**Hand-over note: visit to the city transport authority, bus workshop and parts store**

They want a low driverless tugger that pulls trains of parts carts between the store and the repair bays. Fitters now push the carts by hand. It goes to open tender, about 200 vehicles a year through a framework contract.

**Work**
- Tow 500 kg at 45 m/min for an 8-hour shift, mostly on the level.
- One straight ramp of 3°. A loaded train may have to stop and start there. The floor is sealed concrete, dry by day, damp after washing.
- Floor joints up to 5 mm. Level curves of 800 mm radius.

**What is already there**
- Magnetic guide tape, 50 mm wide, and RFID floor tags. More tags can be laid.
- Carts with a drawbar eye for a 20 mm pin; the eye is 25 mm thick and 100 mm above the floor. The coupling must stand a 3,000 N proof pull.
- Charging posts, 24 V, 30 A.
- Parking bays under benches: 1,500 long, 850 wide, 500 mm high. On the road the top of the signal lamp must be at least 520 mm up.

**People**
- ISO 3691-4 applies.
- Somebody will step on it: 1,000 N from one foot.
- With a dead battery, one person must be able to push it clear.
- The workshop hoist lifts 200 kg.

**Money and making**
- The tender ceiling is about €16,000, so works cost should stay below €9,500.
- Wearing parts must be obtainable from at least two suppliers for ten years.
- Our plant is a sheet-metal and machine shop. There is €8,000 for tooling in all, and we have two welders.

---

## What the ramp asks of the tyres

I take 170 kg for the vehicle, close to the 172 kg of its pieces, and 2 % rolling resistance.

- Climbing: 670 kg × 9.81 × (0.0523 + 0.02) = 475 N.
- Starting there at 0.2 m/s²: 475 + 134 = 609 N.
- Rolling on the level: 131 N.

At a friction of 0.6 the drive tyres need at least 609 / 0.6 = 1,015 N of load. Grip, not motor power, sets the layout.

## Steering without a steering motor

| Option | At the brief's limits | Verdict |
|---|---|---|
| Two fixed drive wheels amidships, casters at the tail | The pin is 785 mm behind the drive. A level pull of 98 N at 45° yaws the vehicle with 54 N m, which the drive tyres must hold too | Loses |
| One driven, steered wheel | 609 N × 0.075 m = 46 N m from one motor, plus a steering motor with its own drive | Loses: two different motors and drives to buy and stock |
| Two driven wheels on a free swivel, fixed wheels at the tail | 23 N m per wheel; the speed difference steers | Chosen |

The unit swivels ±90°. It follows the tape, so an 800 mm curve needs asin(652 / 800) = 55°.

## Loading the tyres on an uneven floor

If the drive unit alone carried the nose, a foot on the lid's edge would tilt the vehicle, because the unit rocks freely. So two front casters give width, and springs press the drive unit down behind them.

Four springs of 2.1 N/mm, compressed from 180 to 76 mm, give 4 × 218 = 872 N, say 870 N. The unit's own 355 N (estimate) brings the tyres to 1,225 N, which grip 735 N. A 5 mm joint changes this by only 5 × 8.4 = 42 N.

The springs also tend to lift the nose off its casters. Two 12.7 mm plates low in the nose are to hold it down. Plain plate is the cheapest ballast, and the upper one is also the scanner slot's floor.

The carrier slides on four 25 mm shafts in ball bushings, from 10 mm down to 25 mm up. A rocker of ±4° keeps both tyres on the floor.

## Two motors in a small turning circle

The gearmotors are 218 mm long. In line with the wheels they would reach 218 + 50 = 268 mm from the swivel axis, and the battery bulkhead is 251 mm away. So they lie side by side across the box, one ahead of the axle and one behind. Each drives its wheel by a 06B chain, 16 to 24 teeth.

- Torque per wheel: 1.27 N m × 20 × 0.85 × 1.5 = 32 N m. Both give 860 N at the floor; the drivers limit this to the tyres' grip.
- Speed: 95 rpm on 150 mm wheels is 45 m/min.
- The chain pulls 21.6 N m / 24.4 mm = 885 N, but the gearhead bears only 500 N. The sprocket therefore has a journal in an outboard bearing.
- Stub axle, 20 mm at the inner bearing, tyre skidding sideways: (612 N × 37 + 367 N × 75) / 785 mm³ = 64 MPa. Times 2.5 for the shoulder's notch that is 160 MPa, below C45's fatigue strength of about 230 MPa.

The swivel is a hollow 40 mm shaft in two 32008 taper bearings. Cables rise through its bore.

## Pushing it clear

A self-locking actuator turns a bell crank, whose roller lifts the carrier's yoke by 25 mm. At the top it carries 870 + 210 + 355 = 1,435 N; by the levers, 1,435 × 54.5 / 63.6 = 1,230 N of the actuator's 2,000 N. With no power, a hand crank through the left wall does the same. The vehicle then rolls with about 33 N.

## A coupling close to the rear axle

The pin is 133 mm behind the rear axle. A longer overhang would give the carts more lever to push the tail sideways. At 3,000 N the 20 mm pin sees 3,000 × 40 / 4 / 785 = 38 MPa; even soft 42CrMo4 yields only at about 400 MPa. A doubler and a rib under the deck stiffen the tail wall.

## Pieces and processes

At 200 a year and €8,000 of tooling, flat stock, folds and turned bar suit the shop. Only the nose cover needs a large forming tool. An injection mould that size would exceed the budget.

| Pieces | Material | Process, and what it asks |
|---|---|---|
| Chassis walls, decks, bridge | S235, 1.9 to 12.7 mm | Laser cut, bent or rolled, welded in one jig |
| Lid, ribs, channel, strip | DC01, 1.5 to 3 mm | Laser cut, bent; straight folds only |
| Nose cover | ABS, 3 mm | Vacuum formed; sides drafted 2°, front 7° |
| Drive box, carrier, yoke | S235 | Laser cut, drilled and tapped, the carrier's pockets milled; screwed, which spares the welders |
| Axle block, swivel fork | S235 | Milled from flat bar |
| Stub axles, swivel shaft, housing | C45 | Turned |
| Sprockets | C45 | Turned, teeth milled and hardened |
| Pins, rear axles | 42CrMo4 | Turned |
| Wheel hubs, guide sleeves | 6061-T6 | Turned; hub seats bored after the tyre is pressed on |
| Outboard brackets | 6061-T6 | Milled, bearing seat in the same set-up |
| Bushes; bore liners | Phosphor bronze; acetal | Turned |
| Corner lenses | Acrylic | Laser cut, bent hot |

## Bought parts, wiring and stopping

Bearings, chains and DIN 7845 tyres are standard sizes, as the ten-year rule demands. The battery is 24 V, 75 Ah.

Power runs mainly along the right wall and signals mainly along the left. Above the swivel the leads hang in a free arch that takes the twist. Lid, nose cover and drive unit each have one connector; the antenna on the lid has its own.

The scanner, safety edge and stop buttons act through safety relays. A stop from full speed in 0.7 s takes 670 × 1.07 − 131 = 586 N on the level, within the dry grip but not within the 490 N of a damp floor. Down the ramp it would take 930 N, so floor tags slow the train to 15 m/min there.

## Assembly and service

1. Weld and coat the chassis; fit edge, rear wheels, casters and hitch.
2. Build the drive unit on the bench. Fit crank and actuator in the chassis, then raise the unit from below.
3. Slide the guide sleeves down over the shafts and only then screw them to the bridge, so that the guides do not bind. Then fit the yoke on top of the shafts.
4. Fit electrics and scanner, then the battery, then the covers.

The nose cover comes off first, then the lid, with four screws each. A tension screw draws each motor up to 6 mm, which takes up 2.9 % of chain wear.

## Check against the brief

- **500 kg, ramp, dry:** grip met, starting uses 609 of 735 N. That the nose is heavy enough to keep its casters down isn't shown; its plate is to be sized from their weighed load.
- **Ramp, damp (friction 0.4):** 490 N of grip against 475 N is too thin a margin to promise the climb; to be tested. Starting is missed. In the damp the controller starts at 0.05 m/s²; at the hoist's 200 kg that takes 700 × (9.81 × 0.0723 + 0.05) = 531 N, so the tyres need more than 531 / 0.4 = 1,328 N: stiffer springs, and more nose plate to hold the casters down, both to be worked out.
- **45 m/min:** met on dry straights; on a damp floor a stop from this speed would skid. At the start of every shift, and whenever washing is reported on the touchscreen, the controller takes the floor as damp until someone reports it dry there; washing that nobody reports remains a risk. A stop over 0.9 s would hold even then, at 670 × 0.83 − 131 = 425 N, but needs a longer delay than the safety relay's 0.8 s; to be worked out. In the damp the controller keeps to 30 m/min, where a stop takes 670 × 0.71 − 131 = 345 N, and to 10 m/min down the ramp. Every stop, the scanner's too, is spread over 0.7 s; down the damp ramp that takes 670 × 0.24 + 670 × 9.81 × (0.0523 − 0.02) = 373 N. Curves, and the way down in the dry, are taken at 15 m/min. At 170 kg the rear wheels hold about 350 × 0.6 / 1.2 = 175 N sideways at the pin; a stop from full speed pushes with 440 N. All these lower speeds miss the 45 m/min asked for; whether the buyer accepts them is still open.
- **8 hours:** about 150 W for driving and 50 W for electronics use 1,600 of 1,800 Wh; to be tested. Aged to 80 %, the battery holds only 1,440 Wh: a larger one, or charging within the shift, is to be settled.
- **5 mm joints:** the casters should stay down on the climb, but may lift when starting there. The tyres keep their load. To be tested.
- **800 mm curves:** met, 55° of 90°.
- **Tape, tags:** the sensor spans 150 mm; reading to be tested.
- **Drawbar eye:** met, 32 mm gap centred 100 mm up, for the 25 mm eye. **Proof pull:** pin met; welded tail to be tested.
- **Charging:** rating met, 24 V, 30 A; the fit of the posts' plug is to be checked.
- **Parking bay:** met; 1,345 × 728 × 442 mm with the lamp folded, in 1,500 × 850 × 500 mm. It folds only by hand, so the vehicle can't park unattended; the buyer is to be asked about that. **Lamp up:** met, 576 mm against 520 mm.
- **ISO 3691-4:** to be assessed, first the performance levels of scanner, brakes and speed limits, which rest on tags and controller alone.
- **Foot, 1,000 N:** about 135 MPa in a lid rib, but DC01 may yield from 140 MPa: not shown, so the ribs must be of S235 or thicker; between ribs to be tested. The nose cover is not built as a step: missed there. A steel frame under it must carry the foot; its section, its room above the electrics and tipping over the casters are to be worked out.
- **Pushing clear:** met on the level, but the handle is only 310 mm up, so one stoops. Missed on the ramp: raised drive wheels no longer brake, and a coupled train would roll off with 670 × 9.81 × (0.0523 − 0.02) = 212 N; in the damp, braked rear wheels would hold only about 540 × 0.4 = 216 N. The carts must first be chocked and uncoupled, and the rear wheels need a parking brake that has to be set before the drive wheels can be raised. Its mechanism, and the lock that ties it to actuator and hand crank, are to be worked out.
- **200 kg:** the pieces come to about 172 kg without the leads, which leaves 28 kg for these and for the frame, parking brake and nose plate still to be added; to be weighed. At 172 kg only 1,687 − 1,225 = 462 N are left for rear wheels and casters together, so the caster load is to be weighed too.
- **Ten-year supply:** bearings, chains and drive tyres are standard sizes; two suppliers for them, and for rear wheels, casters, battery and motor brakes, are still to be confirmed.
- **Works cost:** not costed. The passive swivel, plate ballast, folded body and single large forming tool serve it.
- **Tooling, €8,000:** not costed; the same forming tool serves it.
- **Two welders:** their hours for 200 vehicles a year are to be worked out.

## Not yet in the model that follows

- Frame under the nose cover, parking brake: release waits for these, as people could be hurt.
- Stiffer springs and more nose plate for the damp ramp: release waits for these too, since they change the weight and the caster load.
- Stronger lid ribs, likewise before release.

design.py (build123d, millimetres) builds the pieces and their assembly, and ends with product, the parts list, where each made piece names the folder of its shop programs. Its other words: bodies: what moves as one, the first standing still; joins: how the copies of a body hold; joints: a tree, each at 0 in the pose drawn; stops: copies that meet at the end of a range; loops: pins that close a linkage; couples: gears, screws, belts and cables; followers: pushed along until they touch; rolls: how it runs on the floor; springs: their two ends; cables: drawn only; order: each copy with the way it comes from, and how far; show: about six seconds of the product at work; along: threaded on before the wire is fixed; yearly: how many are made in a year; spec: the ratings, loads, sizes and flows of such a product; drives: what moves each axis. Part 1 of 5:

FILE: design.py
"""Low one-way tugger AGV: x runs forward from the tail wall, y to the left, z up from the floor."""
import functools
from math import acos, asin, atan2, copysign, cos, degrees, hypot, pi, radians, sin, sqrt, tan

from build123d import *


# Stock gauges and standard holes
THIN, SHEET, PLATE, LUG, BRIDGE_T, THICK, HEAVY = 1.52, 3.04, 4.76, 6.35, 7.94, 9.53, 12.7
CLEAR = {3: 3.4, 4: 4.5, 5: 5.5, 6: 6.6, 8: 9, 10: 11, 12: 13.5}
PITCH = {3: 0.5, 4: 0.7, 5: 0.8, 6: 1, 8: 1.25, 10: 1.5, 12: 1.75}
NUT_HOLE = {4: 5.4, 5: 6.4, 6: 8.7}  # for self-clinching nuts
KEYED = {16: (16.2, 1.7, 17.9), 22: (22.3, 3.2, 24.1), 30: (30.5, 4.8, 33)}  # IEC 60947-5-1 panel holes: hole, key's width, size over the key
EDGE = 0.5  # lead-in chamfer
PRESS, RUN, EASY = 0.04, 0.05, 0.1  # interference of a press fit; play of a running fit; play in a pressed bush or a long guide

# Body
HALF, NOSE_X, NOSE_R = 330, 1176, 130
INNER = HALF - SHEET
SKIRT_Z, WALL_TOP, HEEL_R = 28, 339, 15
SPLICE_W = 40
FLOOR_T = HEAVY  # the slot's floor is the nose's base plate, whose weight keeps the casters down
WEIGHT_X, WEIGHT_LAND, WEIGHT_NOTCH = 960, 8, (1097, 84)  # a plate under it adds to that weight, clear of the casters and notched for the tag reader
SLING_D, SLING_EDGE, SLING_RIB_Y, SLING_BULKHEAD_Y = 16, 15, 285, 225  # shackle holes for lifting the vehicle
CORNER_X, CORNER_Y = NOSE_X - NOSE_R, HALF - NOSE_R
SLOT_X, SLOT_LOW, SLOT_HIGH, PROW_RAKE = 906, 90, 211, 32
PROW_HALF = 70
PROW_X, WEIGHT_Z = SLOT_X + (INNER - PROW_HALF) * tan(radians(PROW_RAKE)), SLOT_LOW - FLOOR_T - HEAVY
LENS_SPAN, LENS_LOW, LENS_HIGH, LENS_T, LENS_LAP = 54, 216, 238, 3, 4
LENS_R, LENS_Z = NOSE_R - SHEET - 0.1, (LENS_LOW - 1.5, LENS_HIGH + 8)
FRAME_W, FRAME_T, FRAME_LAP = 3.5, 1, 2
RATING_X, RATING_Z, RATING_L, RATING_H, RATING_T, RIVET_IN = 603, 286, 110, 66, 0.76, 5
EDGE_X, EDGE_Z, EDGE_H, EDGE_OUT, EDGE_RAIL, EDGE_NECK, EDGE_BULB = 722, 52, 30, 34, 8, 16, 25
EDGE_SCREWS_X, EDGE_SCREW_Y, EDGE_LEAD_Y, EDGE_LEAD_HOLE, EDGE_OUTLET = (760, 990), 120, 165, 12, (16, 3)
HANDLE_D, HANDLE_Z, HANDLE_HALF, HANDLE_REACH, HANDLE_R = 19.05, 310, 190, 125, 40
HANDLE_WALL, HANDLE_VENT = 1.5, 6

# Lid
LID_X0, SEAM_X, SEAM_GAP = -3, 825, 1
LID_Z, LID_FLAT, BEVEL_Z, LID_HEM, LID_BEND, LID_PLAY = 386, 249, 350, 324, 3, 1.5
LID_HALF = HALF + LID_PLAY + THIN
LID_SCREWS_X, COVER_SCREW_X, COVER_SCREW_Z = (20, 801), 834, 331
LID_SLOT, LID_PAD = (9, 6), (8, 14, 2)  # the screws' slots; the rubber rings in the gap
RIBS_X, RIB_W, RIB_L, RIB_T, RIB_KNEE = (250, 445, 600), 42, 480, 2.28, 260
SEAM_RIB_X, SEAM_RIB_H = 780, 12
CHANNEL_W, CHANNEL_H = 100, 22
STRIP_X1, STRIP_W = 848, 52
ANTENNA_X, REAR_STOP_X, TOWER_X = 43, 102, 181
TOWER_FLANGE, TOWER_PCD, TOWER_PIVOT, TOWER_BODY, TOWER_LENS, TOWER_H, TOWER_D = 86, 72, 31, 69, 74, 190, 50

# Nose cover: a plateau, a slope for the controls and a swept hem
COVER_T, COVER_DRAFT, COVER_LEAN, CREASE_R = 3, 2, 7, 7
HEM_Z, HEM_X0, HEM_R1, HEM_R2 = 249, 828, 205, 85
HEM_TURN = degrees(acos(1 - (LID_HEM - HEM_Z) / (HEM_R1 + HEM_R2)))
HEM_X1 = HEM_X0 + (HEM_R1 + HEM_R2) * sin(radians(HEM_TURN))
COVER_HALF, COVER_FRONT, COVER_R, HEM_SCREW_Z = 337.6, 1183, 135, 257
COVER_HOLE, LIMITER_D, LIMITER_HEAD, LIMITER_T = 9, 8, 12, 1  # steel limiters take the screws' squeeze off the plastic
LIMITERS = {"side": 5, "top": 3.2, "front": 7}  # their lengths
PANEL_X, PANEL_Z, PANEL_SLOPE = 1079, 341, 26
PAD = [(386, 244.5, 978.5, 86), (383, 249.5, 983.5, 91)]  # height, half width, front, corner radius
SHOULDER_Z, SHOULDER_R, EAVES_Z, EAVES_R = 379, 108, 280, 265
PANEL_L, PANEL_W, PANEL_R, PANEL_T = 154, 284, 22, 1.9
SCREEN_L, SCREEN_W, SCREEN_CUT = 116, 210, (104, 196)
BUTTON_Y, BUTTONS_U, BUTTON_D = 126, (-56, -14, 35), 16
PANEL_STUDS = [(u, v) for u in (-68, 68) for v in (-80, 80)]
WINDOW_X, WINDOW = PANEL_X - 0.7, (95.5, SCREEN_CUT[1] + 1)  # routed upright
BUTTON_HOLE, STUD_HOLE = BUTTON_D + 1, 5
BLOCK_Y, BLOCK_T, BOND_LINE = 110, 12, 0.1
SCANNER_X, SCANNER_W, SCANNER_EAR = 1146, 60, 52
SCANNER_SCREWS_Y, SCANNER_SINK = (-20, 20), 9.2

# Hitch: a clevis close on the tail wall, so that the carts have little lever on the rear wheels
HITCH_X, HITCH_Z, HITCH_PIN, HITCH_LIFT, KNOB_D, KNOB_H = -45, 100, 20, 50, 40, 36
JAW_W, JAW_GAP, GUIDE_D, GUIDE_H, PIN_SLOT, SLOT_FLOOR, KNOB_THREAD = 40, 32, 34, 22, 6.6, 6.5, 16
LOCK_THREAD, LOCK_PIN, LOCK_HOLE, LOCK_DEEP, LOCK_STROKE = 10, 5, 5.2, 5, 5  # indexing plunger M10 x 1
JAW_TOP = HITCH_Z + JAW_GAP / 2 + BRIDGE_T
KEEPER_Z = JAW_TOP + GUIDE_H / 2
HITCH_PLATE, HITCH_RIB_H = (136, 80), (72, 24)
HITCH_BOLTS = [(y, z) for y in (-54, 54) for z in (-26, 26)]

# Rear wheels and casters
REAR_X, REAR_Y, REAR_D, WHEEL_W = 88, 284, 125, 50
DECK_Z, FORK_L, FORK_GAP, FORK_BEND = 140, 116, 3, 5
FORK_SCREWS = [(x, y) for x in (-42, 42) for y in (-13, 13)]
CASTER_X, CASTER_Y, CASTER_D, CASTER_H, CASTER_TRAIL, CASTER_HOLES = 885, 255, 75, 102, 26, 52

# Bays
BULKHEAD_T, BULKHEAD_TOP, LOOM_Y, LOOM_Z, LOOM_D = 1.9, 330, 275, 292, 40
BATTERY_X, BATTERY, TRAY_Z, TRAY_H, TRAY_T = 380, (200, 400, 215), 36, 45, 2.28
STRAP_W, STRAP_T, STRAP_FOOT = 60, TRAY_T, 40
FOAM_L, FOAM_T, FOAM_Y, FOAM_Z, FOAM_SQUEEZE = 100, 10, 140, 150, 0.3
TRAY_HALF = BATTERY[0] / 2 + FOAM_T * (1 - FOAM_SQUEEZE)
BULKHEADS_X = (BATTERY_X - TRAY_HALF - BULKHEAD_T, BATTERY_X + TRAY_HALF)
STRAP_SCREW_Y, STRAP_TOP = BATTERY[1] / 2 + 25, BATTERY[2] + FOAM_T * (1 - FOAM_SQUEEZE)
SHELF_Z, SHELF_W, SHELF_LIP = 212, 136, 22
ROOF_X0, ROOF_HOLE, ROOF_HOLE_D = 870, (922, 258), 26
SCANNER_LEAD_Z, SCANNER_LEAD_D = 14, 16
TRAY_TOP, SHELF_TOP, ROOF_TOP, DECK_TOP = TRAY_Z + TRAY_T, SHELF_Z + SHEET, SLOT_HIGH + SHEET, DECK_Z + PLATE

# Drive unit, counted from the swivel axis and the floor
DRIVE_X, TRACK, WHEEL_D = 740, 280, 150
RIM_D, RIM_PRESS, RIM_SHOULDER, BAND_T = 100, 0.2, 2.5, 5  # for a DIN 7845 press-on tyre 150/50-100
AXLE_Z = WHEEL_D / 2
CHAIN_P, ROLLER_D, SMALL_Z, LARGE_Z, LINKS = 9.525, 6.35, 16, 24, 44  # ISO 606 06B-1
CHAIN_Y, TOOTH_W, CHAIN_IN, CHAIN_W, CHAIN_H = 98, 5.3, 5.72, 13.5, 8.2  # its width is over the pins
FREE_LINKS = LINKS - (SMALL_Z + LARGE_Z) / 2
MOTOR_X = round(CHAIN_P / 4 * (FREE_LINKS + sqrt(FREE_LINKS**2 - 2 * ((LARGE_Z - SMALL_Z) / pi) ** 2)), 1)
MOTOR_SQ, MOTOR_PILOT, MOTOR_PCD, MOTOR_SHAFT, MOTOR_SHAFT_L, MOTOR_L, KEY_W = 60, 50, 70, 14, 40, 218, 5
BOX_IN, BOX_L, BOX_LOW, BOX_HIGH = 68, 167, 36, 120
BOX_OUT, BOTTOM_T = BOX_IN + THICK, BRIDGE_T
END_SCREWS_Z, BOTTOM_SCREWS_X, GUARD_SCREWS_X = (86, 110), (-158, -55, 55, 158), (-30, 60)
SLIDE_T, SLIDE_BACK, SLIDE_FRONT, SLIDE_HALF, CLAMP_AT, CLAMP_FRONT, JACK_Z = BRIDGE_T, 40, 44, 38.5, 33, 36, 84
SLACKEN, TAKE_UP = 1, 6  # the motor's travel from where a new chain is taut; 6 takes up 2.9 % of wear
MOTOR_Y, SLIDE_TRAVEL, SLIDE_MID = BOX_IN - SLIDE_T, SLACKEN + TAKE_UP, MOTOR_X + (TAKE_UP - SLACKEN) / 2
AXLE_D, AXLE_FLANGE, AXLE_FLANGE_T, AXLE_SPIGOT, AXLE_SCREW = 20, 56, 6.5, 26, 16
BEARING_D, BEARING_W, SPACER_L, BEARING_Y = 47, 14, 22, 103  # 6204-2RS
SEAT_R = (BEARING_D - 0.015) / 2  # N7
HUB_BOSS, SPROCKET_PCD, SPROCKET_HUB, SPROCKET_L = 63, 55, 32, 20
HUB_Y = CHAIN_Y + TOOTH_W / 2
JOURNAL_D, OUTBOARD_D, OUTBOARD_W, OUTBOARD_Y, JOURNAL_SHOULDER = 25, 37, 7, 107, 28  # 6805-2RS
JOURNAL_FIT = 0.01  # k5
PORTAL_H, PORTAL_WEB, PORTAL_HALF, PORTAL_TIP, PORTAL_ENDS, PORTAL_GAP = 37, 7.5, 27, 10, (-38.5, 42), (-28, 30.5)  # the outboard bracket
PORTAL_HOLE, PORTAL_SEAT, PORTAL_SEAT_W = 6, 31, 11
BLOCK_W, BLOCK_H = 50, 44.45
EDGE_TAP, CLIP_TAP, JACK_TAP, BLOCK_TAP, HUB_TAP, POST_TAP, ROD_TAP = 10, 8, 14, 16, 9, 13, 25  # depths of thread
AXLE_NUT, AXLE_THREAD = (32, 9), 12  # KMK 4: across and high
ROCKER_PIN, BUSH_D, BUSH_L, BUSH_FLANGE, ROCK = 16, 20, 18, 2, 4
CHEEK_IN, CHEEK_OUT, CHEEK_HALF, WEB_Z, FLANGE_Z = BLOCK_W / 2 + BUSH_FLANGE + 0.15, 42, 38.1, 116, 130
CHEEK_DROP = round((AXLE_Z - BOX_LOW - CHEEK_HALF * sin(radians(ROCK))) / cos(radians(ROCK)), 2)
FORK_BOLTS = [(x, y) for x in (-17, 17) for y in (-26, 26)]
TAPE_SENSOR, TAPE_Z, TAPE_SCREW_Y, TAPE_SCREW_Z = (22, 180, 40), 32, 55, 60

# Swivel
SHAFT_D, SHAFT_BORE, SHAFT_FLANGE, SHAFT_FLANGE_T, SHAFT_PILOT, SEAL_LAND, GEAR_SEAT = 40, 30, 80, 12, 38, 48, 36
LINER_BORE, LINER_D, LINER_IN, LINER_OUT, LINER_PRESS = 27, 37, 8, 10, 0.08
TAPER_D, TAPER_W, TAPERS_Z, SEAL_W = 68, 19, (152, 175), 8  # 32008
CUP_R = (TAPER_D - PRESS) / 2  # P7
NUT_Z, NUT_D, NUT_H = TAPERS_Z[1] + TAPER_W, 58, 11  # KMK 8
GEAR_Z, GEAR_W, GEAR_HUB = NUT_Z + NUT_H + 2.5, 5, 8
HOUSING_D, HOUSING_LOW, HOUSING_FLANGE, HOUSING_FLANGE_T, HOUSING_PCD = 84, 143, 124, 12, 104
GEAR_TEETH, PINION_TEETH, MODULE, BACKLASH = 100, 60, 1, 0.1
ENCODER_X, ENCODER_D, ENCODER_PCD, MESH_SCREW = MODULE * (GEAR_TEETH + PINION_TEETH) / 2, 34, 26, 26
SWIVEL, POST_R, POST_D, TONGUE_W, TONGUE_H, BUFFER_T = 90, 53, 18, 18, 12, 3
ARM_W, ARM_SCREW_Y, ARM_SCREW_Z = 74, 25, 108
POST_ANGLE = 180 - SWIVEL - degrees(asin(((POST_D + TONGUE_W) / 2 + BUFFER_T) / POST_R))

# Suspension and lift
CARRIER_Z, CARRIER_RIM, ROD_AT, ROD_D = 174, 31, 70, 25
CARRIER_TOP, SPRING_POCKET, ROD_PILOT = CARRIER_Z + HEAVY, 2, 3
SPRING_SEAT = CARRIER_TOP - SPRING_POCKET
ROD_FOOT = SPRING_SEAT - ROD_PILOT
DROOP, LIFT = 10, 25
BRIDGE_Z, BRIDGE_W, BRIDGE_RIB_X, BRIDGE_RIB_H = 261, 232, 107, 36
BRIDGE_TOP, SPOT_FACE = BRIDGE_Z + BRIDGE_T, 0.5
BALL_BUSH_D, BALL_BUSH_L, BALL_BUSH_IN = 35, 40, 1  # KH2540
BALL_BUSH_FIT = 0.01  # K7, as its drawn cup asks in aluminium
SLEEVE_L, SLEEVE_D, SLEEVE_FLANGE, SLEEVE_FLANGE_T, SLEEVE_PCD, SLEEVE_FLOAT = 96, 42, 66, 6, 54, 1
SLEEVE_SEAT, SLEEVE_LOW = BRIDGE_TOP - SPOT_FACE, SPRING_SEAT + LIFT
SLEEVE_HIGH = SLEEVE_LOW + SLEEVE_L
YOKE_Z, YOKE_BAR, YOKE_EYE = SLEEVE_HIGH + DROOP, 34, 44
SPRING_WIRE, SPRING_D, SPRING_COILS, SPRING_FREE = 3.8, 54, 8, 180  # 2.1 N/mm, 218 N as fitted
SPRING_L = BRIDGE_Z - SPRING_SEAT
LIFT_ROLLER, CRANK_ARM, CRANK_LEG, CRANK_GAP, CRANK_PIN, CLEVIS_PIN, CRANK_BUSH = 30, 60, 65, 15.2, 12, 10, 18
END_PLAY = 0.5  # of a pin between its head and its clip
CRANK_Z = YOKE_Z - LIFT_ROLLER / 2
CRANK_OUT = CRANK_GAP / 2 + LUG
ANCHOR_Y, ANCHOR_Z = 285, 315
ACTUATOR_L = hypot(ANCHOR_Y - CRANK_ARM, CRANK_Z + CRANK_LEG - ANCHOR_Z)
WINDER_X, WINDER_HOLE = 40, 20  # the actuator's motor, and the hole in the left wall for its hand crank
WINDER_Z = round(ANCHOR_Z - (HALF - ANCHOR_Y) * (CRANK_Z + CRANK_LEG - ANCHOR_Z) / (ANCHOR_Y - CRANK_ARM))

# Electrics
EPLATE_X, EPLATE, EPLATE_T, PILLAR_D, PILLAR_L = 1000, (260, 470), 2.66, 7.1, 13
EPLATE_TOP = SLOT_HIGH + PILLAR_L + EPLATE_T
EPLATE_SCREWS = [(x, y) for x in (-118, 118) for y in (-223, 223)]
RAIL_X, RAIL_L, RAIL_SCREWS_Y, RAIL_STOP = 925, 430, (-205, 205), 10  # EN 60715 35 x 7.5
MODULES = {"converter": (-185, (40, 90, 90, 3)), "strip": (-105, (100, 60, 48, 12)), "plc": (20, (130, 90, 70, 16)), "relay": (117.5, (45, 98, 100, 6)),
           "scanner relay": (151.25, (22.5, 98, 100, 4)), "lift relay": (173.75, (22.5, 98, 100, 4)), "timer": (193.75, (17.5, 98, 80, 2))}  # y; width, length, height, ways
CONTROLLER_PORTS = [(-34, 16 * k) for k in range(-4, 5)]
CONTROLLER_AT, CONTROLLER, BOARD_AT, BOARD, BOARD_T, STANDOFF = (1068, -100), (90, 150, 35), (1068, 105), (90, 130), 1.6, 8
BOARD_HOLES = [(x, y) for x in (-40, 40) for y in (-60, 0, 60)]
BOARD_PLUGS = {"supply": (-24, -54), "inputs": (-31, 31), "lift": (3, -38), "lift relay": (-28, -20), "tower": (27, 29), "right lamp": (27, 46), "left lamp": (27, 54)}
LAMP_R, LAMP_BOARD, LAMP_HOLE, LAMP_FOOT, LAMP_Z = 104, (84, 22), 37, 26, 15
DRIVER, DRIVERS_AT = (92, 132, 38), [(556, -84), (556, 84)]
DRIVER_PORTS, CAN_PLUG = {"plus": (-32, -50), "minus": (-32, -30), "motor": (34, -50), "encoder": (12, -56), "safety": (12, -34), "brake": (-10, -45)}, 54
BRAKE_RELAY, BRAKE_RELAY_AT = (44, 60, 50), (560, 222)
BRAKE_STUDS = {"plus": (-11, 20), "minus": (-11, 0), "right": (-11, -20), "left": (11, -20), "brakes": (11, 10)}
CONTACTOR, CONTACTORS_AT, BUS, BUS_AT = (56, 46, 62), [(560, -292), (560, -238)], (70, 24, 20), (560, -190)
COIL_PLUG, PRECHARGE, PRECHARGE_AT, PRECHARGE_STUDS = 14, (20, 50, 16), (503, -250), (-17, 17)
CONNECTOR, LID_CONNECTOR_AT, NOSE_CONNECTOR_AT = (30, 70, 30), (70, 150), (1000, 0)
DRIVE_CONNECTOR, DRIVE_CONNECTOR_Y = (100, 40, 52), -275
CLIP_W, CLIP_BAND, CLIP_EAR, BUNDLE_D, LEAD_D, LOOM_LANE = 12, 2, 14, 13, 4, 300
LOOM_CLIPS = [(x, side * LOOM_LANE) for x in (-70, 70) for side in (-1, 1)]  # under the bridge
MOTOR_CLIP_X, LEAD_CLIP_Z = 110, 110  # on the drive box
ENCODER_CLIP, CAN_CLIP = (107, -118), (0, -112)  # under the bridge
READER_LEAD_Y, EDGE_CLIPS_X, READER_CLIPS_X = 120, (1135, 1018), (1092, 1050)  # under the nose weight
ROOF_CLIP = (965, 190)  # under the slot's roof
FUSE, FUSE_AT, RADIO, RADIO_AT = (80, 34, 30), (185, -190), (70, 100, 26), (170, 150)
BRANCH_AT, BRANCH_STUDS = (185, -140), {"charge": -28, "feed": -9, "brakes": 9, "logic": 28}
ISOLATOR_Y, CHARGER_Y, RELEASE_Y, SPEAKER_Y, TAIL_Z, SPEAKER_HOLES = -190, -100, -35, 190, 250, 62
READER_X, READER, READER_Z, READER_SCREW_Y = 1125, (50, 140, 24), 36, 55
EARTH_Y, EARTH_Z = 230, 90
EAR, EAR_T = 8, 3  # how far a unit's screws stand from its case, and its flange

COLOURS = dict(body="#333942 paint", cover="#f4f4f1 paint", zinc="zinc steel", black="#16171a plastic", grey="#8d9296 plastic")


# Sketch and placing helpers
X, Y, Z = Vector(1, 0, 0), Vector(0, 1, 0), Vector(0, 0, 1)
LOW = (Align.CENTER, Align.CENTER, Align.MIN)
HIGH = (Align.CENTER, Align.CENTER, Align.MAX)
CUT = Mode.SUBTRACT


def at(x, y, z, way=Z, across=None):
    """A place whose z axis points along way."""
    return Plane((x, y, z), x_dir=across or (Y if abs(Vector(way).X) > 0.9 else X), z_dir=way).location


def ring_of(pcd, count, first=0):
    return [polar(pcd / 2, first + 360 * k / count) for k in range(count)]


def square_of(a, b=None):
    return [(x * a / 2, y * (b or a) / 2) for x in (-1, 1) for y in (-1, 1)]


def ears_of(size, centre=(0, 0)):
    """The two screws of a flanged unit, off the ends of its longer side."""
    dx, dy = (size[0] / 2 + EAR, 0) if size[0] > size[1] else (0, size[1] / 2 + EAR)
    return [(centre[0] + s * dx, centre[1] + s * dy) for s in (-1, 1)]


def holes(points, d):
    with Locations(*points):
        Circle(d / 2, mode=CUT)


def keyholes(points, thread):
    hole, wide, over = KEYED[thread]
    with Locations(*points):
        Circle(hole / 2, mode=CUT)
        Rectangle(over - hole / 2, wide, align=(Align.MIN, Align.CENTER), mode=CUT)


def area(x0, x1, y0, y1, r=0, mode=Mode.ADD):
    with Locations(((x0 + x1) / 2, (y0 + y1) / 2)):
        RectangleRounded(abs(x1 - x0), abs(y1 - y0), r, mode=mode) if r else Rectangle(abs(x1 - x0), abs(y1 - y0), mode=mode)


def block(x0, x1, y0, y1, z0, z1, mode=Mode.ADD):
    with Locations(((x0 + x1) / 2, (y0 + y1) / 2, (z0 + z1) / 2)):
        Box(abs(x1 - x0), abs(y1 - y0), abs(z1 - z0), mode=mode)


def pegs(places, d, length, mode=Mode.ADD):
    """Cylinders that stand on the places."""
    with Locations(*places):
        Cylinder(d / 2, length, align=LOW, mode=mode)


def drill(places, d, depth):
    with Locations(*places):
        Cylinder(d / 2, depth, align=HIGH, mode=CUT)


def tap(places, d, depth):
    """Blind tapped holes: the thread, three pitches of core hole and the drill's point."""
    core, floor = (d - PITCH[d]) / 2, depth + 3 * PITCH[d]
    hole = revolve(half_section([(0, 0), (d / 2, 0), (d / 2, -depth), (core, -depth), (core, -floor), (0, -floor - core * tan(radians(31)))]), Axis.Z, mode=Mode.PRIVATE)
    with Locations(*places):
        add(hole, mode=CUT)


def chamfered(profile):
    """A closed outline; a third number breaks that corner by so much."""
    out = []
    for before, point, after in zip(profile[-1:] + profile, profile, profile[1:] + profile[:1]):
        if len(point) < 3:
            out.append(tuple(point))
            continue
        for other in (before, after):
            f = point[2] / hypot(other[0] - point[0], other[1] - point[1])
            out.append((point[0] + f * (other[0] - point[0]), point[1] + f * (other[1] - point[1])))
    return out


def half_section(profile):
    """The half section (radius, height) of a round piece."""
    return Face(Wire.make_polygon([(r, 0, z) for r, z in chamfered(profile)]))


def tube(bore, d, length, edge=0, z=0):
    c = (edge,) if edge else ()
    return [(bore / 2, z, *c), (d / 2, z, *c), (d / 2, z + length, *c), (bore / 2, z + length, *c)]


def rounded(points, radii):
    """A polygon with each corner rounded by its radius."""
    face = Face(Wire.make_polygon([(x, y, 0) for x, y in points]))
    for (x, y), r in zip(points, radii):
        if r:
            face = face.fillet_2d(r, [min(face.vertices(), key=lambda v: hypot(v.X - x, v.Y - y))])
    return face if face.normal_at().Z > 0 else -face


def folded(points, t, r):
    """The section of a bent sheet: it lies to the left of the points, with inside radius r."""
    ways = [Vector(b[0] - a[0], b[1] - a[1]).normalized() for a, b in zip(points, points[1:])]
    pairs = list(zip(ways[:1] + ways, ways + ways[-1:]))
    other = [Vector(*p) + Z.cross(a + b) * (t / (1 + a.dot(b))) for p, (a, b) in zip(points, pairs)]
    turns = [round(a.cross(b).Z, 6) for a, b in pairs]
    near, far = [0 if not k else r + t if k > 0 else r for k in turns], [0 if not k else r if k > 0 else r + t for k in turns]
    return rounded(list(points) + [(p.X, p.Y) for p in other[::-1]], near + far[::-1])


def nose_plan(half, front, r, back=0):
    return rounded([(back, -half), (front, -half), (front, half), (back, half)], [0, r, r, 0])


def hem_cut(rise, shift=0):
    """All that lies under the swept hem of the nose cover, raised by rise and moved forward by shift."""
    turn, top, low, start, end = HEM_TURN, LID_HEM + rise, HEM_Z + rise, HEM_X0 + shift, HEM_X1 + shift
    upper = [Vector(start, top - HEM_R1) + Vector(*polar(HEM_R1, 90 - turn * f)) for f in (0, 0.5, 1)]
    lower = [Vector(end, low + HEM_R2) + Vector(*polar(HEM_R2, 270 - turn * f)) for f in (1, 0.5, 0)]
    rest = [lower[2], Vector(NOSE_X + 50, low), Vector(NOSE_X + 50, 0), Vector(-50, 0), Vector(-50, top), upper[0]]
    return Face(Wire([Edge.make_three_point_arc(*upper), Edge.make_three_point_arc(*lower), *(Edge.make_line(a, b) for a, b in zip(rest, rest[1:]))]))


def corner_band(r0, r1, low, high, span):
    """A piece of a ring about the z axis, from the x axis on."""
    return revolve(half_section([(r0, low), (r1, low), (r1, high), (r0, high)]), Axis.Z, span, mode=Mode.PRIVATE)


PANEL = Location((PANEL_X, 0, PANEL_Z), (0, PANEL_SLOPE, 0))
BUTTONS = [(u, side * BUTTON_Y) for side in (-1, 1) for u in BUTTONS_U]
RIVETS = square_of(RATING_L - 2 * RIVET_IN, RATING_H - 2 * RIVET_IN)
CORNERS = [Location((CORNER_X, side * CORNER_Y, 0), (0, 0, side * 45)) for side in (-1, 1)]
LAMP_SCREWS = [(LAMP_R - LAMP_FOOT + 8, y) for y in (-25, 25)]
WEIGHT_CLIPS = [(x, y) for y, row in ((EDGE_LEAD_Y, EDGE_CLIPS_X), (READER_LEAD_Y, READER_CLIPS_X)) for x in row]
ROOF_CLIP_PLACE = Location((*ROOF_CLIP, SLOT_HIGH), (0, 0, 90 + PROW_RAKE))
ROOF_CLIP_SCREW = tuple((ROOF_CLIP_PLACE * Pos(0, CLIP_EAR)).position)[:2]


# Chassis: one weldment, powder coated after welding
WALL_NUTS_X = (*LID_SCREWS_X, COVER_SCREW_X)
SCANNER_EARS = [(SCANNER_X + 14, side * SCANNER_EAR) for side in (-1, 1)]


def side_wall(side):
    """A side wall with the two tongues that are rolled round the nose."""
    with BuildPart() as wall:
        with BuildSketch(Plane.XY.offset(SKIRT_Z)):
            add(nose_plan(HALF, NOSE_X, NOSE_R))
            add(nose_plan(INNER, NOSE_X - SHEET, NOSE_R - SHEET, -1), mode=CUT)
            area(-1, NOSE_X + 1, 0, -side * (HALF + 1), mode=CUT)
        extrude(amount=WALL_TOP)
        with BuildSketch(Plane.XZ):
            add(hem_cut(WALL_TOP - LID_HEM, STRIP_X1 - HEM_X0))  # level as far as the seam strip stands on it
            add(rounded([(0, SKIRT_Z), (NOSE_X + 9, SKIRT_Z), (NOSE_X + 9, LID_Z), (0, LID_Z)], [HEEL_R, 0, 0, 0]), mode=Mode.INTERSECT)
            area(SLOT_X, NOSE_X + 20, SLOT_LOW, SLOT_HIGH, r=2, mode=CUT)
        extrude(amount=HALF + 1, both=True, mode=Mode.INTERSECT)
        window = corner_band(NOSE_R - 10, NOSE_R + 10, LENS_LOW, LENS_HIGH, LENS_SPAN)
        with Locations(CORNERS[side > 0] * Rot(0, 0, -LENS_SPAN / 2)):
            add(window, mode=CUT)
        outside = lambda x, z: at(x, side * HALF, z, side * Y)
        drill([outside(x, COVER_SCREW_Z) for x in WALL_NUTS_X], NUT_HOLE[5], SHEET)
        drill([*(outside(x, EDGE_Z) for x in EDGE_SCREWS_X), at(NOSE_X, side * EDGE_SCREW_Y, EDGE_Z, X), at(NOSE_X, 0, HEM_SCREW_Z, X)], CLEAR[5], SHEET)
        if side < 0:
            drill([outside(RATING_X + x, RATING_Z + z) for x, z in RIVETS], 3.1, SHEET)
        else:
            drill([at(NOSE_X, EDGE_LEAD_Y, EDGE_Z, X)], EDGE_LEAD_HOLE, SHEET)
            drill([outside(DRIVE_X + WINDER_X, WINDER_Z)], WINDER_HOLE, SHEET)
    return wall.part


def make_right_side_wall():
    return side_wall(-1)


def make_left_side_wall():
    return side_wall(1)


def make_splice_plate():
    """Backs the seam of the two side walls and takes the nose cover's front screw."""
    with BuildPart() as plate:
        with BuildSketch():
            area(-SPLICE_W / 2, SPLICE_W / 2, ROOF_TOP, HEM_Z + WALL_TOP - LID_HEM)
            holes([(0, HEM_SCREW_Z)], 5)
        extrude(amount=PLATE)
    return plate.part


def make_tail_wall():
    """Takes the hitch, the isolator, the charge socket, the brake release and the speaker."""
    with BuildPart() as wall:
        with BuildSketch():
            area(-INNER, INNER, SKIRT_Z + HEEL_R, WALL_TOP)
            holes([(y, HITCH_Z + z) for y, z in HITCH_BOLTS], CLEAR[12])
            holes([(side * HANDLE_HALF, HANDLE_Z) for side in (-1, 1)], HANDLE_VENT)  # they vent the handle's tube
            keyholes([(ISOLATOR_Y, TAIL_Z), (CHARGER_Y, TAIL_Z)], 30)
            keyholes([(RELEASE_Y, TAIL_Z)], BUTTON_D)
            holes([(SPEAKER_Y + y, TAIL_Z + z) for y, z in [(0, 0), *ring_of(26, 6), *ring_of(52, 12)]], 6.5)
            holes([(SPEAKER_Y + y, TAIL_Z + z) for y, z in square_of(SPEAKER_HOLES)], 4)
        extrude(amount=PLATE)
    return wall.part


def make_push_handle():
    """A bow of tube on the tail, by which the vehicle is pushed clear."""
    with BuildPart() as handle:
        with BuildLine() as way:
            FilletPolyline((0, -HANDLE_HALF), (-HANDLE_REACH, -HANDLE_HALF), (-HANDLE_REACH, HANDLE_HALF), (0, HANDLE_HALF), radius=HANDLE_R)
        with BuildSketch(Plane((0, -HANDLE_HALF, 0), z_dir=-X)):
            Circle(HANDLE_D / 2)
            Circle(HANDLE_D / 2 - HANDLE_WALL, mode=CUT)
        sweep(path=way.line)
    return handle.part


def prow(shift):
    """The slot's back wall in plan, moved back by shift."""
    return [(SLOT_X - shift, -INNER), (PROW_X - shift, -PROW_HALF), (PROW_X - shift, PROW_HALF), (SLOT_X - shift, INNER)]


def make_slot_back_wall():
    with BuildPart() as wall:
        extrude(folded(prow(0), SHEET, SHEET), SLOT_HIGH - SLOT_LOW)
        drill([at(PROW_X, 0, SCANNER_LEAD_Z, X)], SCANNER_LEAD_D, SHEET)  # scanner lead
    return wall.part


def make_slot_floor():
    with BuildPart() as floor:
        with BuildSketch():
            add(nose_plan(INNER, NOSE_X - SHEET, NOSE_R - SHEET, SLOT_X - 12))
            add(rounded([*prow(12), (SLOT_X - 20, INNER), (SLOT_X - 20, -INNER)], [0] * 6), mode=CUT)
            holes(SCANNER_EARS, 5)
        extrude(amount=FLOOR_T)
    return floor.part


def make_nose_weight():
    """Welded under the slot's floor, it lets the springs load the tyres further; it carries the clips of two leads."""
    inset = SHEET + WEIGHT_LAND
    with BuildPart() as weight:
        with BuildSketch():
            add(nose_plan(HALF - inset, NOSE_X - inset, NOSE_R - inset, WEIGHT_X))
            add(rounded([*prow(0), (SLOT_X - 20, INNER), (SLOT_X - 20, -INNER)], [0] * 6), mode=CUT)
            area(WEIGHT_NOTCH[0], NOSE_X + 10, -WEIGHT_NOTCH[1], WEIGHT_NOTCH[1], r=10, mode=CUT)
            holes([(x, y + CLIP_EAR) for x, y in WEIGHT_CLIPS], 5)
        extrude(amount=HEAVY)
    return weight.part


def make_slot_roof():
    """Also the deck of the control electrics."""
    with BuildPart() as roof:
        with BuildSketch():
            add(nose_plan(INNER, NOSE_X - SHEET, NOSE_R - SHEET, ROOF_X0))
            holes([(EPLATE_X + x, y) for x, y in EPLATE_SCREWS], PILLAR_D)
            holes([corner * Location(p) for corner in CORNERS for p in LAMP_SCREWS], 3)
            holes([ROOF_HOLE], ROOF_HOLE_D)
            holes([ROOF_CLIP_SCREW], 5)
        extrude(amount=SHEET)
    return roof.part


def make_rating_plate():
    with BuildPart() as plate:
        with BuildSketch():
            RectangleRounded(RATING_L, RATING_H, 2)
            holes(RIVETS, 3.1)
        extrude(amount=RATING_T)
    return plate.part


def make_corner_lens():
    """Opal sheet, bent hot and bonded behind its window with an elastic adhesive."""
    with BuildPart() as lens:
        revolve(half_section(tube(2 * (LENS_R - LENS_T), 2 * LENS_R, LENS_Z[1] - LENS_Z[0], z=LENS_Z[0])), Axis.Z, LENS_SPAN + 2 * LENS_LAP)
    return lens.part


def make_lens_frame():
    """A rubber trim, bonded on the wall round the window."""
    with BuildPart() as frame:
        add(corner_band(NOSE_R, NOSE_R + FRAME_T, LENS_LOW - FRAME_W, LENS_HIGH + FRAME_W, LENS_SPAN + 2 * FRAME_LAP))
        window = corner_band(NOSE_R - 10, NOSE_R + 10, LENS_LOW, LENS_HIGH, LENS_SPAN)
        add(window.rotate(Axis.Z, FRAME_LAP), mode=CUT)
    return frame.part


def make_scanner_bracket():
    """Its slots let the scanner be aimed."""
    with BuildPart() as bracket:
        with BuildSketch():
            RectangleRounded(SCANNER_W, SCANNER_W, 4)
            area(4, 24, -SCANNER_EAR - 9, SCANNER_EAR + 9, r=6)
            with Locations((14, -SCANNER_EAR), (14, SCANNER_EAR)):
                SlotOverall(CLEAR[5] + 3, CLEAR[5], mode=CUT)
        extrude(amount=PLATE)
        with Locations(*(at(0, y, 0, -Z) for y in SCANNER_SCREWS_Y)):
            CounterSinkHole(CLEAR[4] / 2, SCANNER_SINK / 2, counter_sink_angle=90)
    return bracket.part


# Lid
LID_LINE = [(LID_HALF, LID_HEM), (LID_HALF, BEVEL_Z), (LID_FLAT, LID_Z), (-LID_FLAT, LID_Z), (-LID_HALF, BEVEL_Z), (-LID_HALF, LID_HEM)]
TOWER_SCREWS = ring_of(TOWER_PCD, 4, 45)
ANTENNA_HOLE, (STOP_HOLE, STOP_KEY, STOP_OVER) = 12.4, KEYED[22]


def make_lid():
    with BuildPart() as lid:
        with BuildSketch(Plane.YZ.offset(LID_X0)):
            add(folded(LID_LINE, THIN, LID_BEND))
        extrude(amount=SEAM_X - LID_X0)
        with BuildSketch(Plane.XZ):
            with Locations(*((x, COVER_SCREW_Z) for x in LID_SCREWS_X)):
                SlotOverall(*LID_SLOT)
        extrude(amount=LID_HALF, both=True, mode=CUT)
        drill([(ANTENNA_X, 0, LID_Z)], ANTENNA_HOLE, THIN)
        drill([(REAR_STOP_X, 0, LID_Z), (TOWER_X, 0, LID_Z)], STOP_HOLE, THIN)
        block(REAR_STOP_X, REAR_STOP_X + STOP_OVER - STOP_HOLE / 2, -STOP_KEY / 2, STOP_KEY / 2, LID_Z - THIN, LID_Z, CUT)
        drill([(TOWER_X + x, y, LID_Z) for x, y in TOWER_SCREWS], CLEAR[4], THIN)
    return lid.part


def make_lid_channel():
    """Takes a blow on the stop button and a push on the tower."""
    half = CHANNEL_W / 2
    with BuildPart() as channel:
        with BuildSketch(Plane.YZ.offset(LID_X0 + THIN)):
            add(folded([(half, -CHANNEL_H), (half, 0), (-half, 0), (-half, -CHANNEL_H)], THIN, THIN))
        extrude(amount=RIBS_X[0] - LID_X0 - THIN)
        drill([(ANTENNA_X, 0, 0)], ANTENNA_HOLE + 0.6, THIN)
        drill([(REAR_STOP_X, 0, 0), (TOWER_X, 0, 0)], STOP_HOLE + 0.7, THIN)
        drill([(TOWER_X + x, y, 0) for x, y in TOWER_SCREWS], CLEAR[5], THIN)
    return channel.part


def make_lid_end_plate():
    with BuildPart() as plate:
        with BuildSketch():
            add(rounded(LID_LINE, [0, *[LID_BEND + THIN] * 4, 0]))
            add(folded(LID_LINE, THIN, LID_BEND), mode=CUT)
        extrude(amount=THIN)
    return plate.part


def lid_beam(width, t, deep, tip):
    """An angle whose web runs on under the bevels and stands on both side walls."""
    half = [(RIB_L / 2, 0), (RIB_L / 2, -3 * t), (RIB_KNEE, -3 * t), (HALF, tip - deep), (HALF, -deep)]
    with BuildPart() as beam:
        with BuildSketch(Plane.XZ):
            add(folded([(width, 0), (0, 0), (0, -deep)], t, t))
        extrude(amount=HALF, both=True)
        with BuildSketch(Plane.YZ):
            add(rounded(half + [(-y, z) for y, z in half[::-1]], [0] * 10))
        extrude(amount=width, mode=Mode.INTERSECT)
    return beam.part


def make_lid_rib():
    return lid_beam(RIB_W, RIB_T, LID_Z - THIN - WALL_TOP, 8)


def make_seam_rib():
    """Carries the lid's front edge on to the seam strip; shallow, to clear the lift actuator."""
    with BuildPart() as rib:
        with BuildSketch(Plane.XZ):
            add(folded([(RIB_W, 0), (0, 0), (0, -SEAM_RIB_H)], THIN, THIN))
        extrude(amount=RIB_L / 2, both=True)
    return rib.part


def make_seam_strip():
    """The beam under the lid's front edge and the nose cover's rear edge."""
    with BuildPart() as strip:
        add(lid_beam(STRIP_W, SHEET, LID_Z - 2 * THIN - WALL_TOP, 6))
        drill([(STRIP_X1 - COVER_SCREW_X, 0, 0)], NUT_HOLE[5], SHEET)
    return strip.part


# Nose cover
COVER_HOLES = [((COVER_SCREW_X, 0, LID_Z), Z), ((COVER_FRONT, 0, HEM_SCREW_Z), X), *(((COVER_SCREW_X, side * COVER_HALF, COVER_SCREW_Z), side * Y) for side in (-1, 1))]


@functools.cache
def nose_body(inset, low=HEM_Z):
    """The cover's outside, or with inset its inside, down to the height low."""
    slope, bevel = radians(PANEL_SLOPE), (LID_HALF - LID_FLAT) / (LID_Z - BEVEL_Z)
    side_in, sink = 0.4 * inset, (1 - 0.4 * sin(slope)) / cos(slope) * inset
    flank = lambda z, r: (z, LID_FLAT + (LID_Z - z) * bevel, PANEL_X - (z - PANEL_Z) / tan(slope), r)
    levels = [*PAD, flank(SHOULDER_Z, SHOULDER_R), flank(EAVES_Z, EAVES_R), (low - 5, *flank(EAVES_Z, EAVES_R)[1:])]
    back = SEAM_X - 150
    with BuildPart() as roof:
        loft([nose_plan(half - side_in, front - side_in, r - side_in, back).moved(Pos(0, 0, z - (sink if k else inset))) for k, (z, half, front, r) in enumerate(levels)], ruled=True)
    skirt = lambda z: nose_plan(COVER_HALF - inset - (z - HEM_Z) * tan(radians(COVER_DRAFT)), COVER_FRONT - inset - (z - HEM_Z) * tan(radians(COVER_LEAN)), COVER_R - inset, back + 20).moved(Pos(0, 0, z))
    with BuildPart() as body:
        loft([skirt(low), skirt(LID_Z + 5)], ruled=True)
        add(roof.part, mode=Mode.INTERSECT)
        upright = lambda face: 0 < face.normal_at().Z < 0.2 and face.center().X > back + 30
        walls, tops = body.faces().filter_by(upright), body.faces().filter_by(lambda face: face.normal_at().Z > 0.5)
        fillet([e for e in walls.edges() if e in tops.edges()], CREASE_R - inset)
    return body.part


def make_nose_cover():
    """Vacuum formed from ABS sheet, then trimmed."""
    with BuildPart() as cover:
        add(nose_body(0, HEM_Z - 10))
        add(nose_body(COVER_T, HEM_Z - 20), mode=CUT)
        block(0, SEAM_X + SEAM_GAP, -2 * HALF, 2 * HALF, 0, 2 * LID_Z, CUT)
        with BuildSketch(Plane.XZ):
            add(hem_cut(0))
        extrude(amount=2 * HALF, both=True, mode=CUT)
        with BuildSketch(Location((WINDOW_X, 0, HEM_Z))):
            RectangleRounded(*WINDOW, 5)
        extrude(amount=LID_Z, mode=CUT)
        with BuildSketch(Plane(PANEL)):
            with Locations(*BUTTONS):
                Circle(BUTTON_HOLE / 2)
            with Locations(*PANEL_STUDS):
                Circle(STUD_HOLE / 2)
        extrude(amount=2 * COVER_T, both=True, mode=CUT)
        drill([at(*spot, way) for spot, way in COVER_HOLES], COVER_HOLE, 4 * COVER_T)
    return cover.part


def make_cover_block():
    """Bonded inside the cover's front, it hooks over the nose band."""
    band = HEM_Z + WALL_TOP - LID_HEM
    skin = lambda z: (COVER_FRONT - COVER_T - BOND_LINE - (z - HEM_Z) * tan(radians(COVER_LEAN)) - NOSE_X, z - band)
    with BuildPart() as hook:
        with BuildSketch():
            add(rounded([skin(band), skin(band + 26), (-18, 26), (-18, -10), (-SHEET - LID_PLAY - 3, -10), (-SHEET - LID_PLAY, -4), (-SHEET - LID_PLAY, 0)], [0, 0, 4, 3, 0, 0, 0]))
        extrude(amount=BLOCK_T)
    return hook.part


def make_limiter(length):
    return turned([(2.65, -length), (LIMITER_D / 2, -length), (LIMITER_D / 2, 0), (LIMITER_HEAD / 2, 0), (LIMITER_HEAD / 2, LIMITER_T, 0.3), (2.65, LIMITER_T)])


def make_control_plate():
    with BuildPart() as plate:
        with BuildSketch():
            RectangleRounded(PANEL_L, PANEL_W, PANEL_R)
            RectangleRounded(*SCREEN_CUT, 5, mode=CUT)
            keyholes(BUTTONS, BUTTON_D)
            holes(PANEL_STUDS, 4)
        extrude(amount=PANEL_T)
    return plate.part


# Bought units on the outside
EDGE_SCREWS = [*((x, side * HALF, side * Y) for side in (-1, 1) for x in EDGE_SCREWS_X), *((NOSE_X, side * EDGE_SCREW_Y, X) for side in (-1, 1))]


def make_edge_rail():
    with BuildPart() as rail:
        with BuildSketch(Plane.XY.offset(-EDGE_H / 2)):
            add(nose_plan(HALF + EDGE_RAIL, NOSE_X + EDGE_RAIL, NOSE_R + EDGE_RAIL, EDGE_X))
            add(nose_plan(HALF, NOSE_X, NOSE_R, EDGE_X - 1), mode=CUT)
        extrude(amount=EDGE_H)
        drill([at(x, y, 0, -way) for x, y, way in EDGE_SCREWS], 5, EDGE_RAIL)
        drill([at(NOSE_X, EDGE_LEAD_Y, 0, -X)], *EDGE_OUTLET)
    return rail.part


def make_safety_edge():
    """A round bulb on a neck."""
    with BuildPart() as edge:
        with BuildLine() as way:
            FilletPolyline((EDGE_X, -HALF), (NOSE_X, -HALF), (NOSE_X, HALF), (EDGE_X, HALF), radius=NOSE_R)
        with BuildSketch(Plane((EDGE_X, -HALF, 0), x_dir=-Y, z_dir=-X)):
            area(EDGE_RAIL, EDGE_OUT - EDGE_BULB / 2, -EDGE_NECK / 2, EDGE_NECK / 2)
            with Locations((EDGE_OUT - EDGE_BULB / 2, 0)):
                Circle(EDGE_BULB / 2)
        sweep(path=way.line)
    return edge.part


def make_scanner_base():
    with BuildPart() as base:
        with BuildSketch():
            RectangleRounded(SCANNER_W, SCANNER_W, 9)
        extrude(amount=16)
        pegs([at(-SCANNER_W / 2, 0, 9, -X)], 12, 10)
        drill([at(0, y, 0, -Z) for y in SCANNER_SCREWS_Y], 4, 10)
    return base.part


def make_scanner_hood():
    with BuildPart() as hood:
        for z, w, r in ((0, SCANNER_W - 2, 12), (12, SCANNER_W - 2, 14), (16, 46, 20), (34, 52, 16), (36, 56, 12), (42, 56, 12)):
            with BuildSketch(Plane.XY.offset(z)):
                RectangleRounded(w, w, r)
        loft(ruled=True)
        chamfer(hood.faces().sort_by(Axis.Z)[-1].edges(), 2)
    return hood.part


BAYONET = [(19, 0), (19, 2), (20, 2), (20, 4), (0, 4)]  # the collar that locks one tier to the next


def make_tower_foot():
    with BuildPart() as foot:
        with BuildSketch(Plane.XZ):
            add(rounded([(0, 4), (27, 4), (25, TOWER_PIVOT + 15), (0, TOWER_PIVOT + 15)], [0, 0, 13, 0]))
        revolve(axis=Axis.Z)
        block(-30, 30, -12.2, 12.2, TOWER_PIVOT - 15, TOWER_H, CUT)
        drill([at(0, side * 30, TOWER_PIVOT, side * Y) for side in (-1, 1)], 18, 8)
        revolve(half_section([(0, 0), (TOWER_FLANGE / 2, 0), (TOWER_FLANGE / 2, 4, 1.5), (31, 4), (29, 11), (0, 13)]), Axis.Z)
        drill([at(0, 22, TOWER_PIVOT, Y)], 8, 44)
        drill([(x, y, 4) for x, y in TOWER_SCREWS], CLEAR[4], 4)
    return foot.part


def make_tower_button():
    """The pivot, with the button that frees its detent."""
    with BuildPart() as button:
        revolve(half_section([(0, -24), (6.5, -24, 0.8), (6.5, -22), (4, -22), (4, 22), (6.5, 22), (6.5, 26, 1.5), (0, 26)]), Axis.Z)
    return button.part


def make_tower_body():
    with BuildPart() as body:
        revolve(half_section([(0, 16), (12, 16), (12, 26), (18.5, 30), (18.5, 50), (24, 53), (24, TOWER_BODY), *((r, TOWER_BODY + z) for r, z in BAYONET)]), Axis.Z)
        revolve(half_section(tube(46, 50, 1.5, z=TOWER_BODY - 6)), Axis.Z, mode=CUT)  # the seam of the collar
        pegs([(x, y, 50) for x, y in ring_of(49.4, 18)], 3, TOWER_BODY - 56, CUT)  # its grip
        block(-12, 12, -12, 12, 0, 20)
        pegs([at(0, -12, 0, Y)], 26, 24)
        drill([at(0, 12, 0, Y)], 8.1, 24)
    return body.part


def make_tower_lens():
    with BuildPart() as lens:
        revolve(half_section([(TOWER_D / 2 - 2.5, 0), *BAYONET[:3], *((r, TOWER_LENS - z) for r, z in BAYONET[2::-1]), (TOWER_D / 2 - 2.5, TOWER_LENS)]), Axis.Z)
        pegs([(x, y, 4) for x, y in ring_of(37.5, 24)], 4, TOWER_LENS - 8, CUT)  # flutes inside
    return lens.part


def make_tower_cap():
    with BuildPart() as cap:
        Cylinder(TOWER_D / 2, TOWER_H - TOWER_PIVOT - TOWER_BODY - TOWER_LENS, align=LOW)
        fillet(cap.edges().sort_by(Axis.Z)[-1], 3)
        revolve(half_section([(0, 0), *((r, -z) for r, z in BAYONET)]), Axis.Z)
    return cap.part

def panel_unit(thread, head, high, deep, dish=0):
    """A control that a ring nut holds in a panel: its head stands on z = 0, and a key keeps it from turning."""
    with BuildPart() as unit:
        top = [(head / 2 - 3, high), (head / 2 - 3, high - dish), (0, high - dish)] if dish else [(0, high)]
        revolve(half_section([(0, -deep), (thread / 2 - 1.5, -deep), (thread / 2 - 1.5, -16), (thread / 2, -16), (thread / 2, 0), (head / 2, 0), (head / 2, high, min(high / 2, 1.5)), *top]), Axis.Z)
        if thread in KEYED:
            hole, wide, over = KEYED[thread]
            block(0, over - hole / 2 - 0.3, 0.15 - wide / 2, wide / 2 - 0.15, -1.2, 0)
    return unit.part


def make_push_button():
    return panel_unit(BUTTON_D, 20, 3, 32, 0.8)


def make_key_switch():
    with BuildPart() as switch:
        add(panel_unit(BUTTON_D, 22, 6, 32, 1))
        block(-4, 4, -1, 1, 1, 6, CUT)
    return switch.part


def make_selector():
    with BuildPart() as selector:
        add(panel_unit(BUTTON_D, 24, 5, 32))
        with BuildSketch(Plane.XY.offset(5)):
            SlotOverall(24, 7)
        extrude(amount=7, taper=6)
    return selector.part


def make_service_socket():
    return panel_unit(BUTTON_D, 24, 5, 26, 3)


def make_front_stop_body():
    return panel_unit(BUTTON_D, 21, 4, 34)


def make_rear_stop_body():
    return panel_unit(22, 32, 3, 40)


def stop_cap(d, neck):
    with BuildPart() as cap:
        revolve(half_section([(0, 0), (d / 2 - 6, 0), (d / 2 - 6, neck), (d / 2, neck), (d / 2, neck + 9, 2.5), (0, neck + 10)]), Axis.Z)
    return cap.part


def make_front_stop_cap():
    return stop_cap(26, 3)


def make_rear_stop_cap():
    return stop_cap(30, 2)


def make_antenna():
    return panel_unit(12, 31, 2, 20)


def make_ring_nut(thread, flats):
    return make_nut(thread, flats, 4)


def make_screen_frame():
    """7 inch touchscreen: the bezel stands on z = 0, the case hangs below."""
    with BuildPart() as frame:
        with BuildSketch():
            RectangleRounded(SCREEN_L, SCREEN_W, 8)
        extrude(amount=4)
        chamfer(frame.faces().sort_by(Axis.Z)[-1].edges(), 1.5)
        with BuildSketch(Plane.XY.offset(4)):
            RectangleRounded(SCREEN_L - 11, SCREEN_W - 11, 3)
        extrude(amount=-2, mode=CUT)
        with BuildSketch(Plane.XY.offset(4)):  # the groove between the bezel's two beads
            RectangleRounded(SCREEN_L - 5, SCREEN_W - 5, 5.5)
            RectangleRounded(SCREEN_L - 8, SCREEN_W - 8, 4, mode=CUT)
        extrude(amount=-0.8, mode=CUT)
        with BuildSketch():
            RectangleRounded(SCREEN_CUT[0] - 1, SCREEN_CUT[1] - 1, 5)
        extrude(amount=-28)
        drill([at(0, y, -28, -Z) for y in (-70, 70)], 4, 10)
        pegs([at(-30, 0, -28, -Z)], 14, 6)
    return frame.part


def make_screen_face():
    with BuildPart() as face:
        with BuildSketch():
            RectangleRounded(SCREEN_L - 11, SCREEN_W - 11, 3)
        extrude(amount=1.6)
        block(-42, 42, -64, 58, 1.1, 2, CUT)
        pegs([(14 * k, 85, 1.6) for k in range(-3, 4)], 8, 0.8)
    return face.part


def make_hitch_knob():
    with BuildPart() as knob:
        revolve(half_section([(5, 0), (KNOB_D / 2 - 8, 0), (KNOB_D / 2, 12), (KNOB_D / 2, KNOB_H, 5), (0, KNOB_H), (0, 18), (5, 18)]), Axis.Z)
    return knob.part


# Inside of the chassis
DECK_SCREWS = ears_of(FUSE, FUSE_AT) + ears_of(FUSE, BRANCH_AT) + ears_of(RADIO, RADIO_AT) + ears_of(CONNECTOR, LID_CONNECTOR_AT)


def make_hitch_doubler():
    with BuildPart() as doubler:
        with BuildSketch():
            RectangleRounded(*HITCH_PLATE, 4)
            holes(HITCH_BOLTS, 12)
        extrude(amount=HEAVY)
    return doubler.part


def make_hitch_rib():
    """Under the deck from the doubler to the bulkhead; it bears the moment of the low hitch, and at the proof pull the tail stays under 40 MPa."""
    back, front = PLATE + HEAVY, BULKHEADS_X[0]
    with BuildPart() as rib:
        with BuildSketch():
            Polygon((back, 0), (back, -HITCH_RIB_H[0]), (front, -HITCH_RIB_H[1]), (front, 0), align=None)
        extrude(amount=SHEET)
    return rib.part


def make_rear_deck():
    with BuildPart() as deck:
        with BuildSketch():
            area(PLATE, BULKHEADS_X[0], -INNER, INNER)
            area(60, 245, -110, 70, r=25, mode=CUT)
            for side in (-1, 1):
                area(165, 245, side * 225, side * 305, r=20, mode=CUT)
            holes([(REAR_X + x, side * REAR_Y + y) for side in (-1, 1) for x, y in FORK_SCREWS], CLEAR[6])
            holes(DECK_SCREWS, 4)
        extrude(amount=PLATE)
    return deck.part


def make_bulkhead():
    with BuildPart() as wall:
        with BuildSketch():
            area(-INNER, INNER, SKIRT_Z, BULKHEAD_TOP)
            holes([(side * LOOM_Y, LOOM_Z) for side in (-1, 1)], LOOM_D)
            holes([(side * EARTH_Y, EARTH_Z) for side in (-1, 1)], NUT_HOLE[5])
            holes([(side * SLING_BULKHEAD_Y, BULKHEAD_TOP - SLING_EDGE) for side in (-1, 1)], SLING_D)
            for y in (-140, 0, 140):
                area(y - 55, y + 55, 240, 305, r=15, mode=CUT)
        extrude(amount=BULKHEAD_T)
    return wall.part
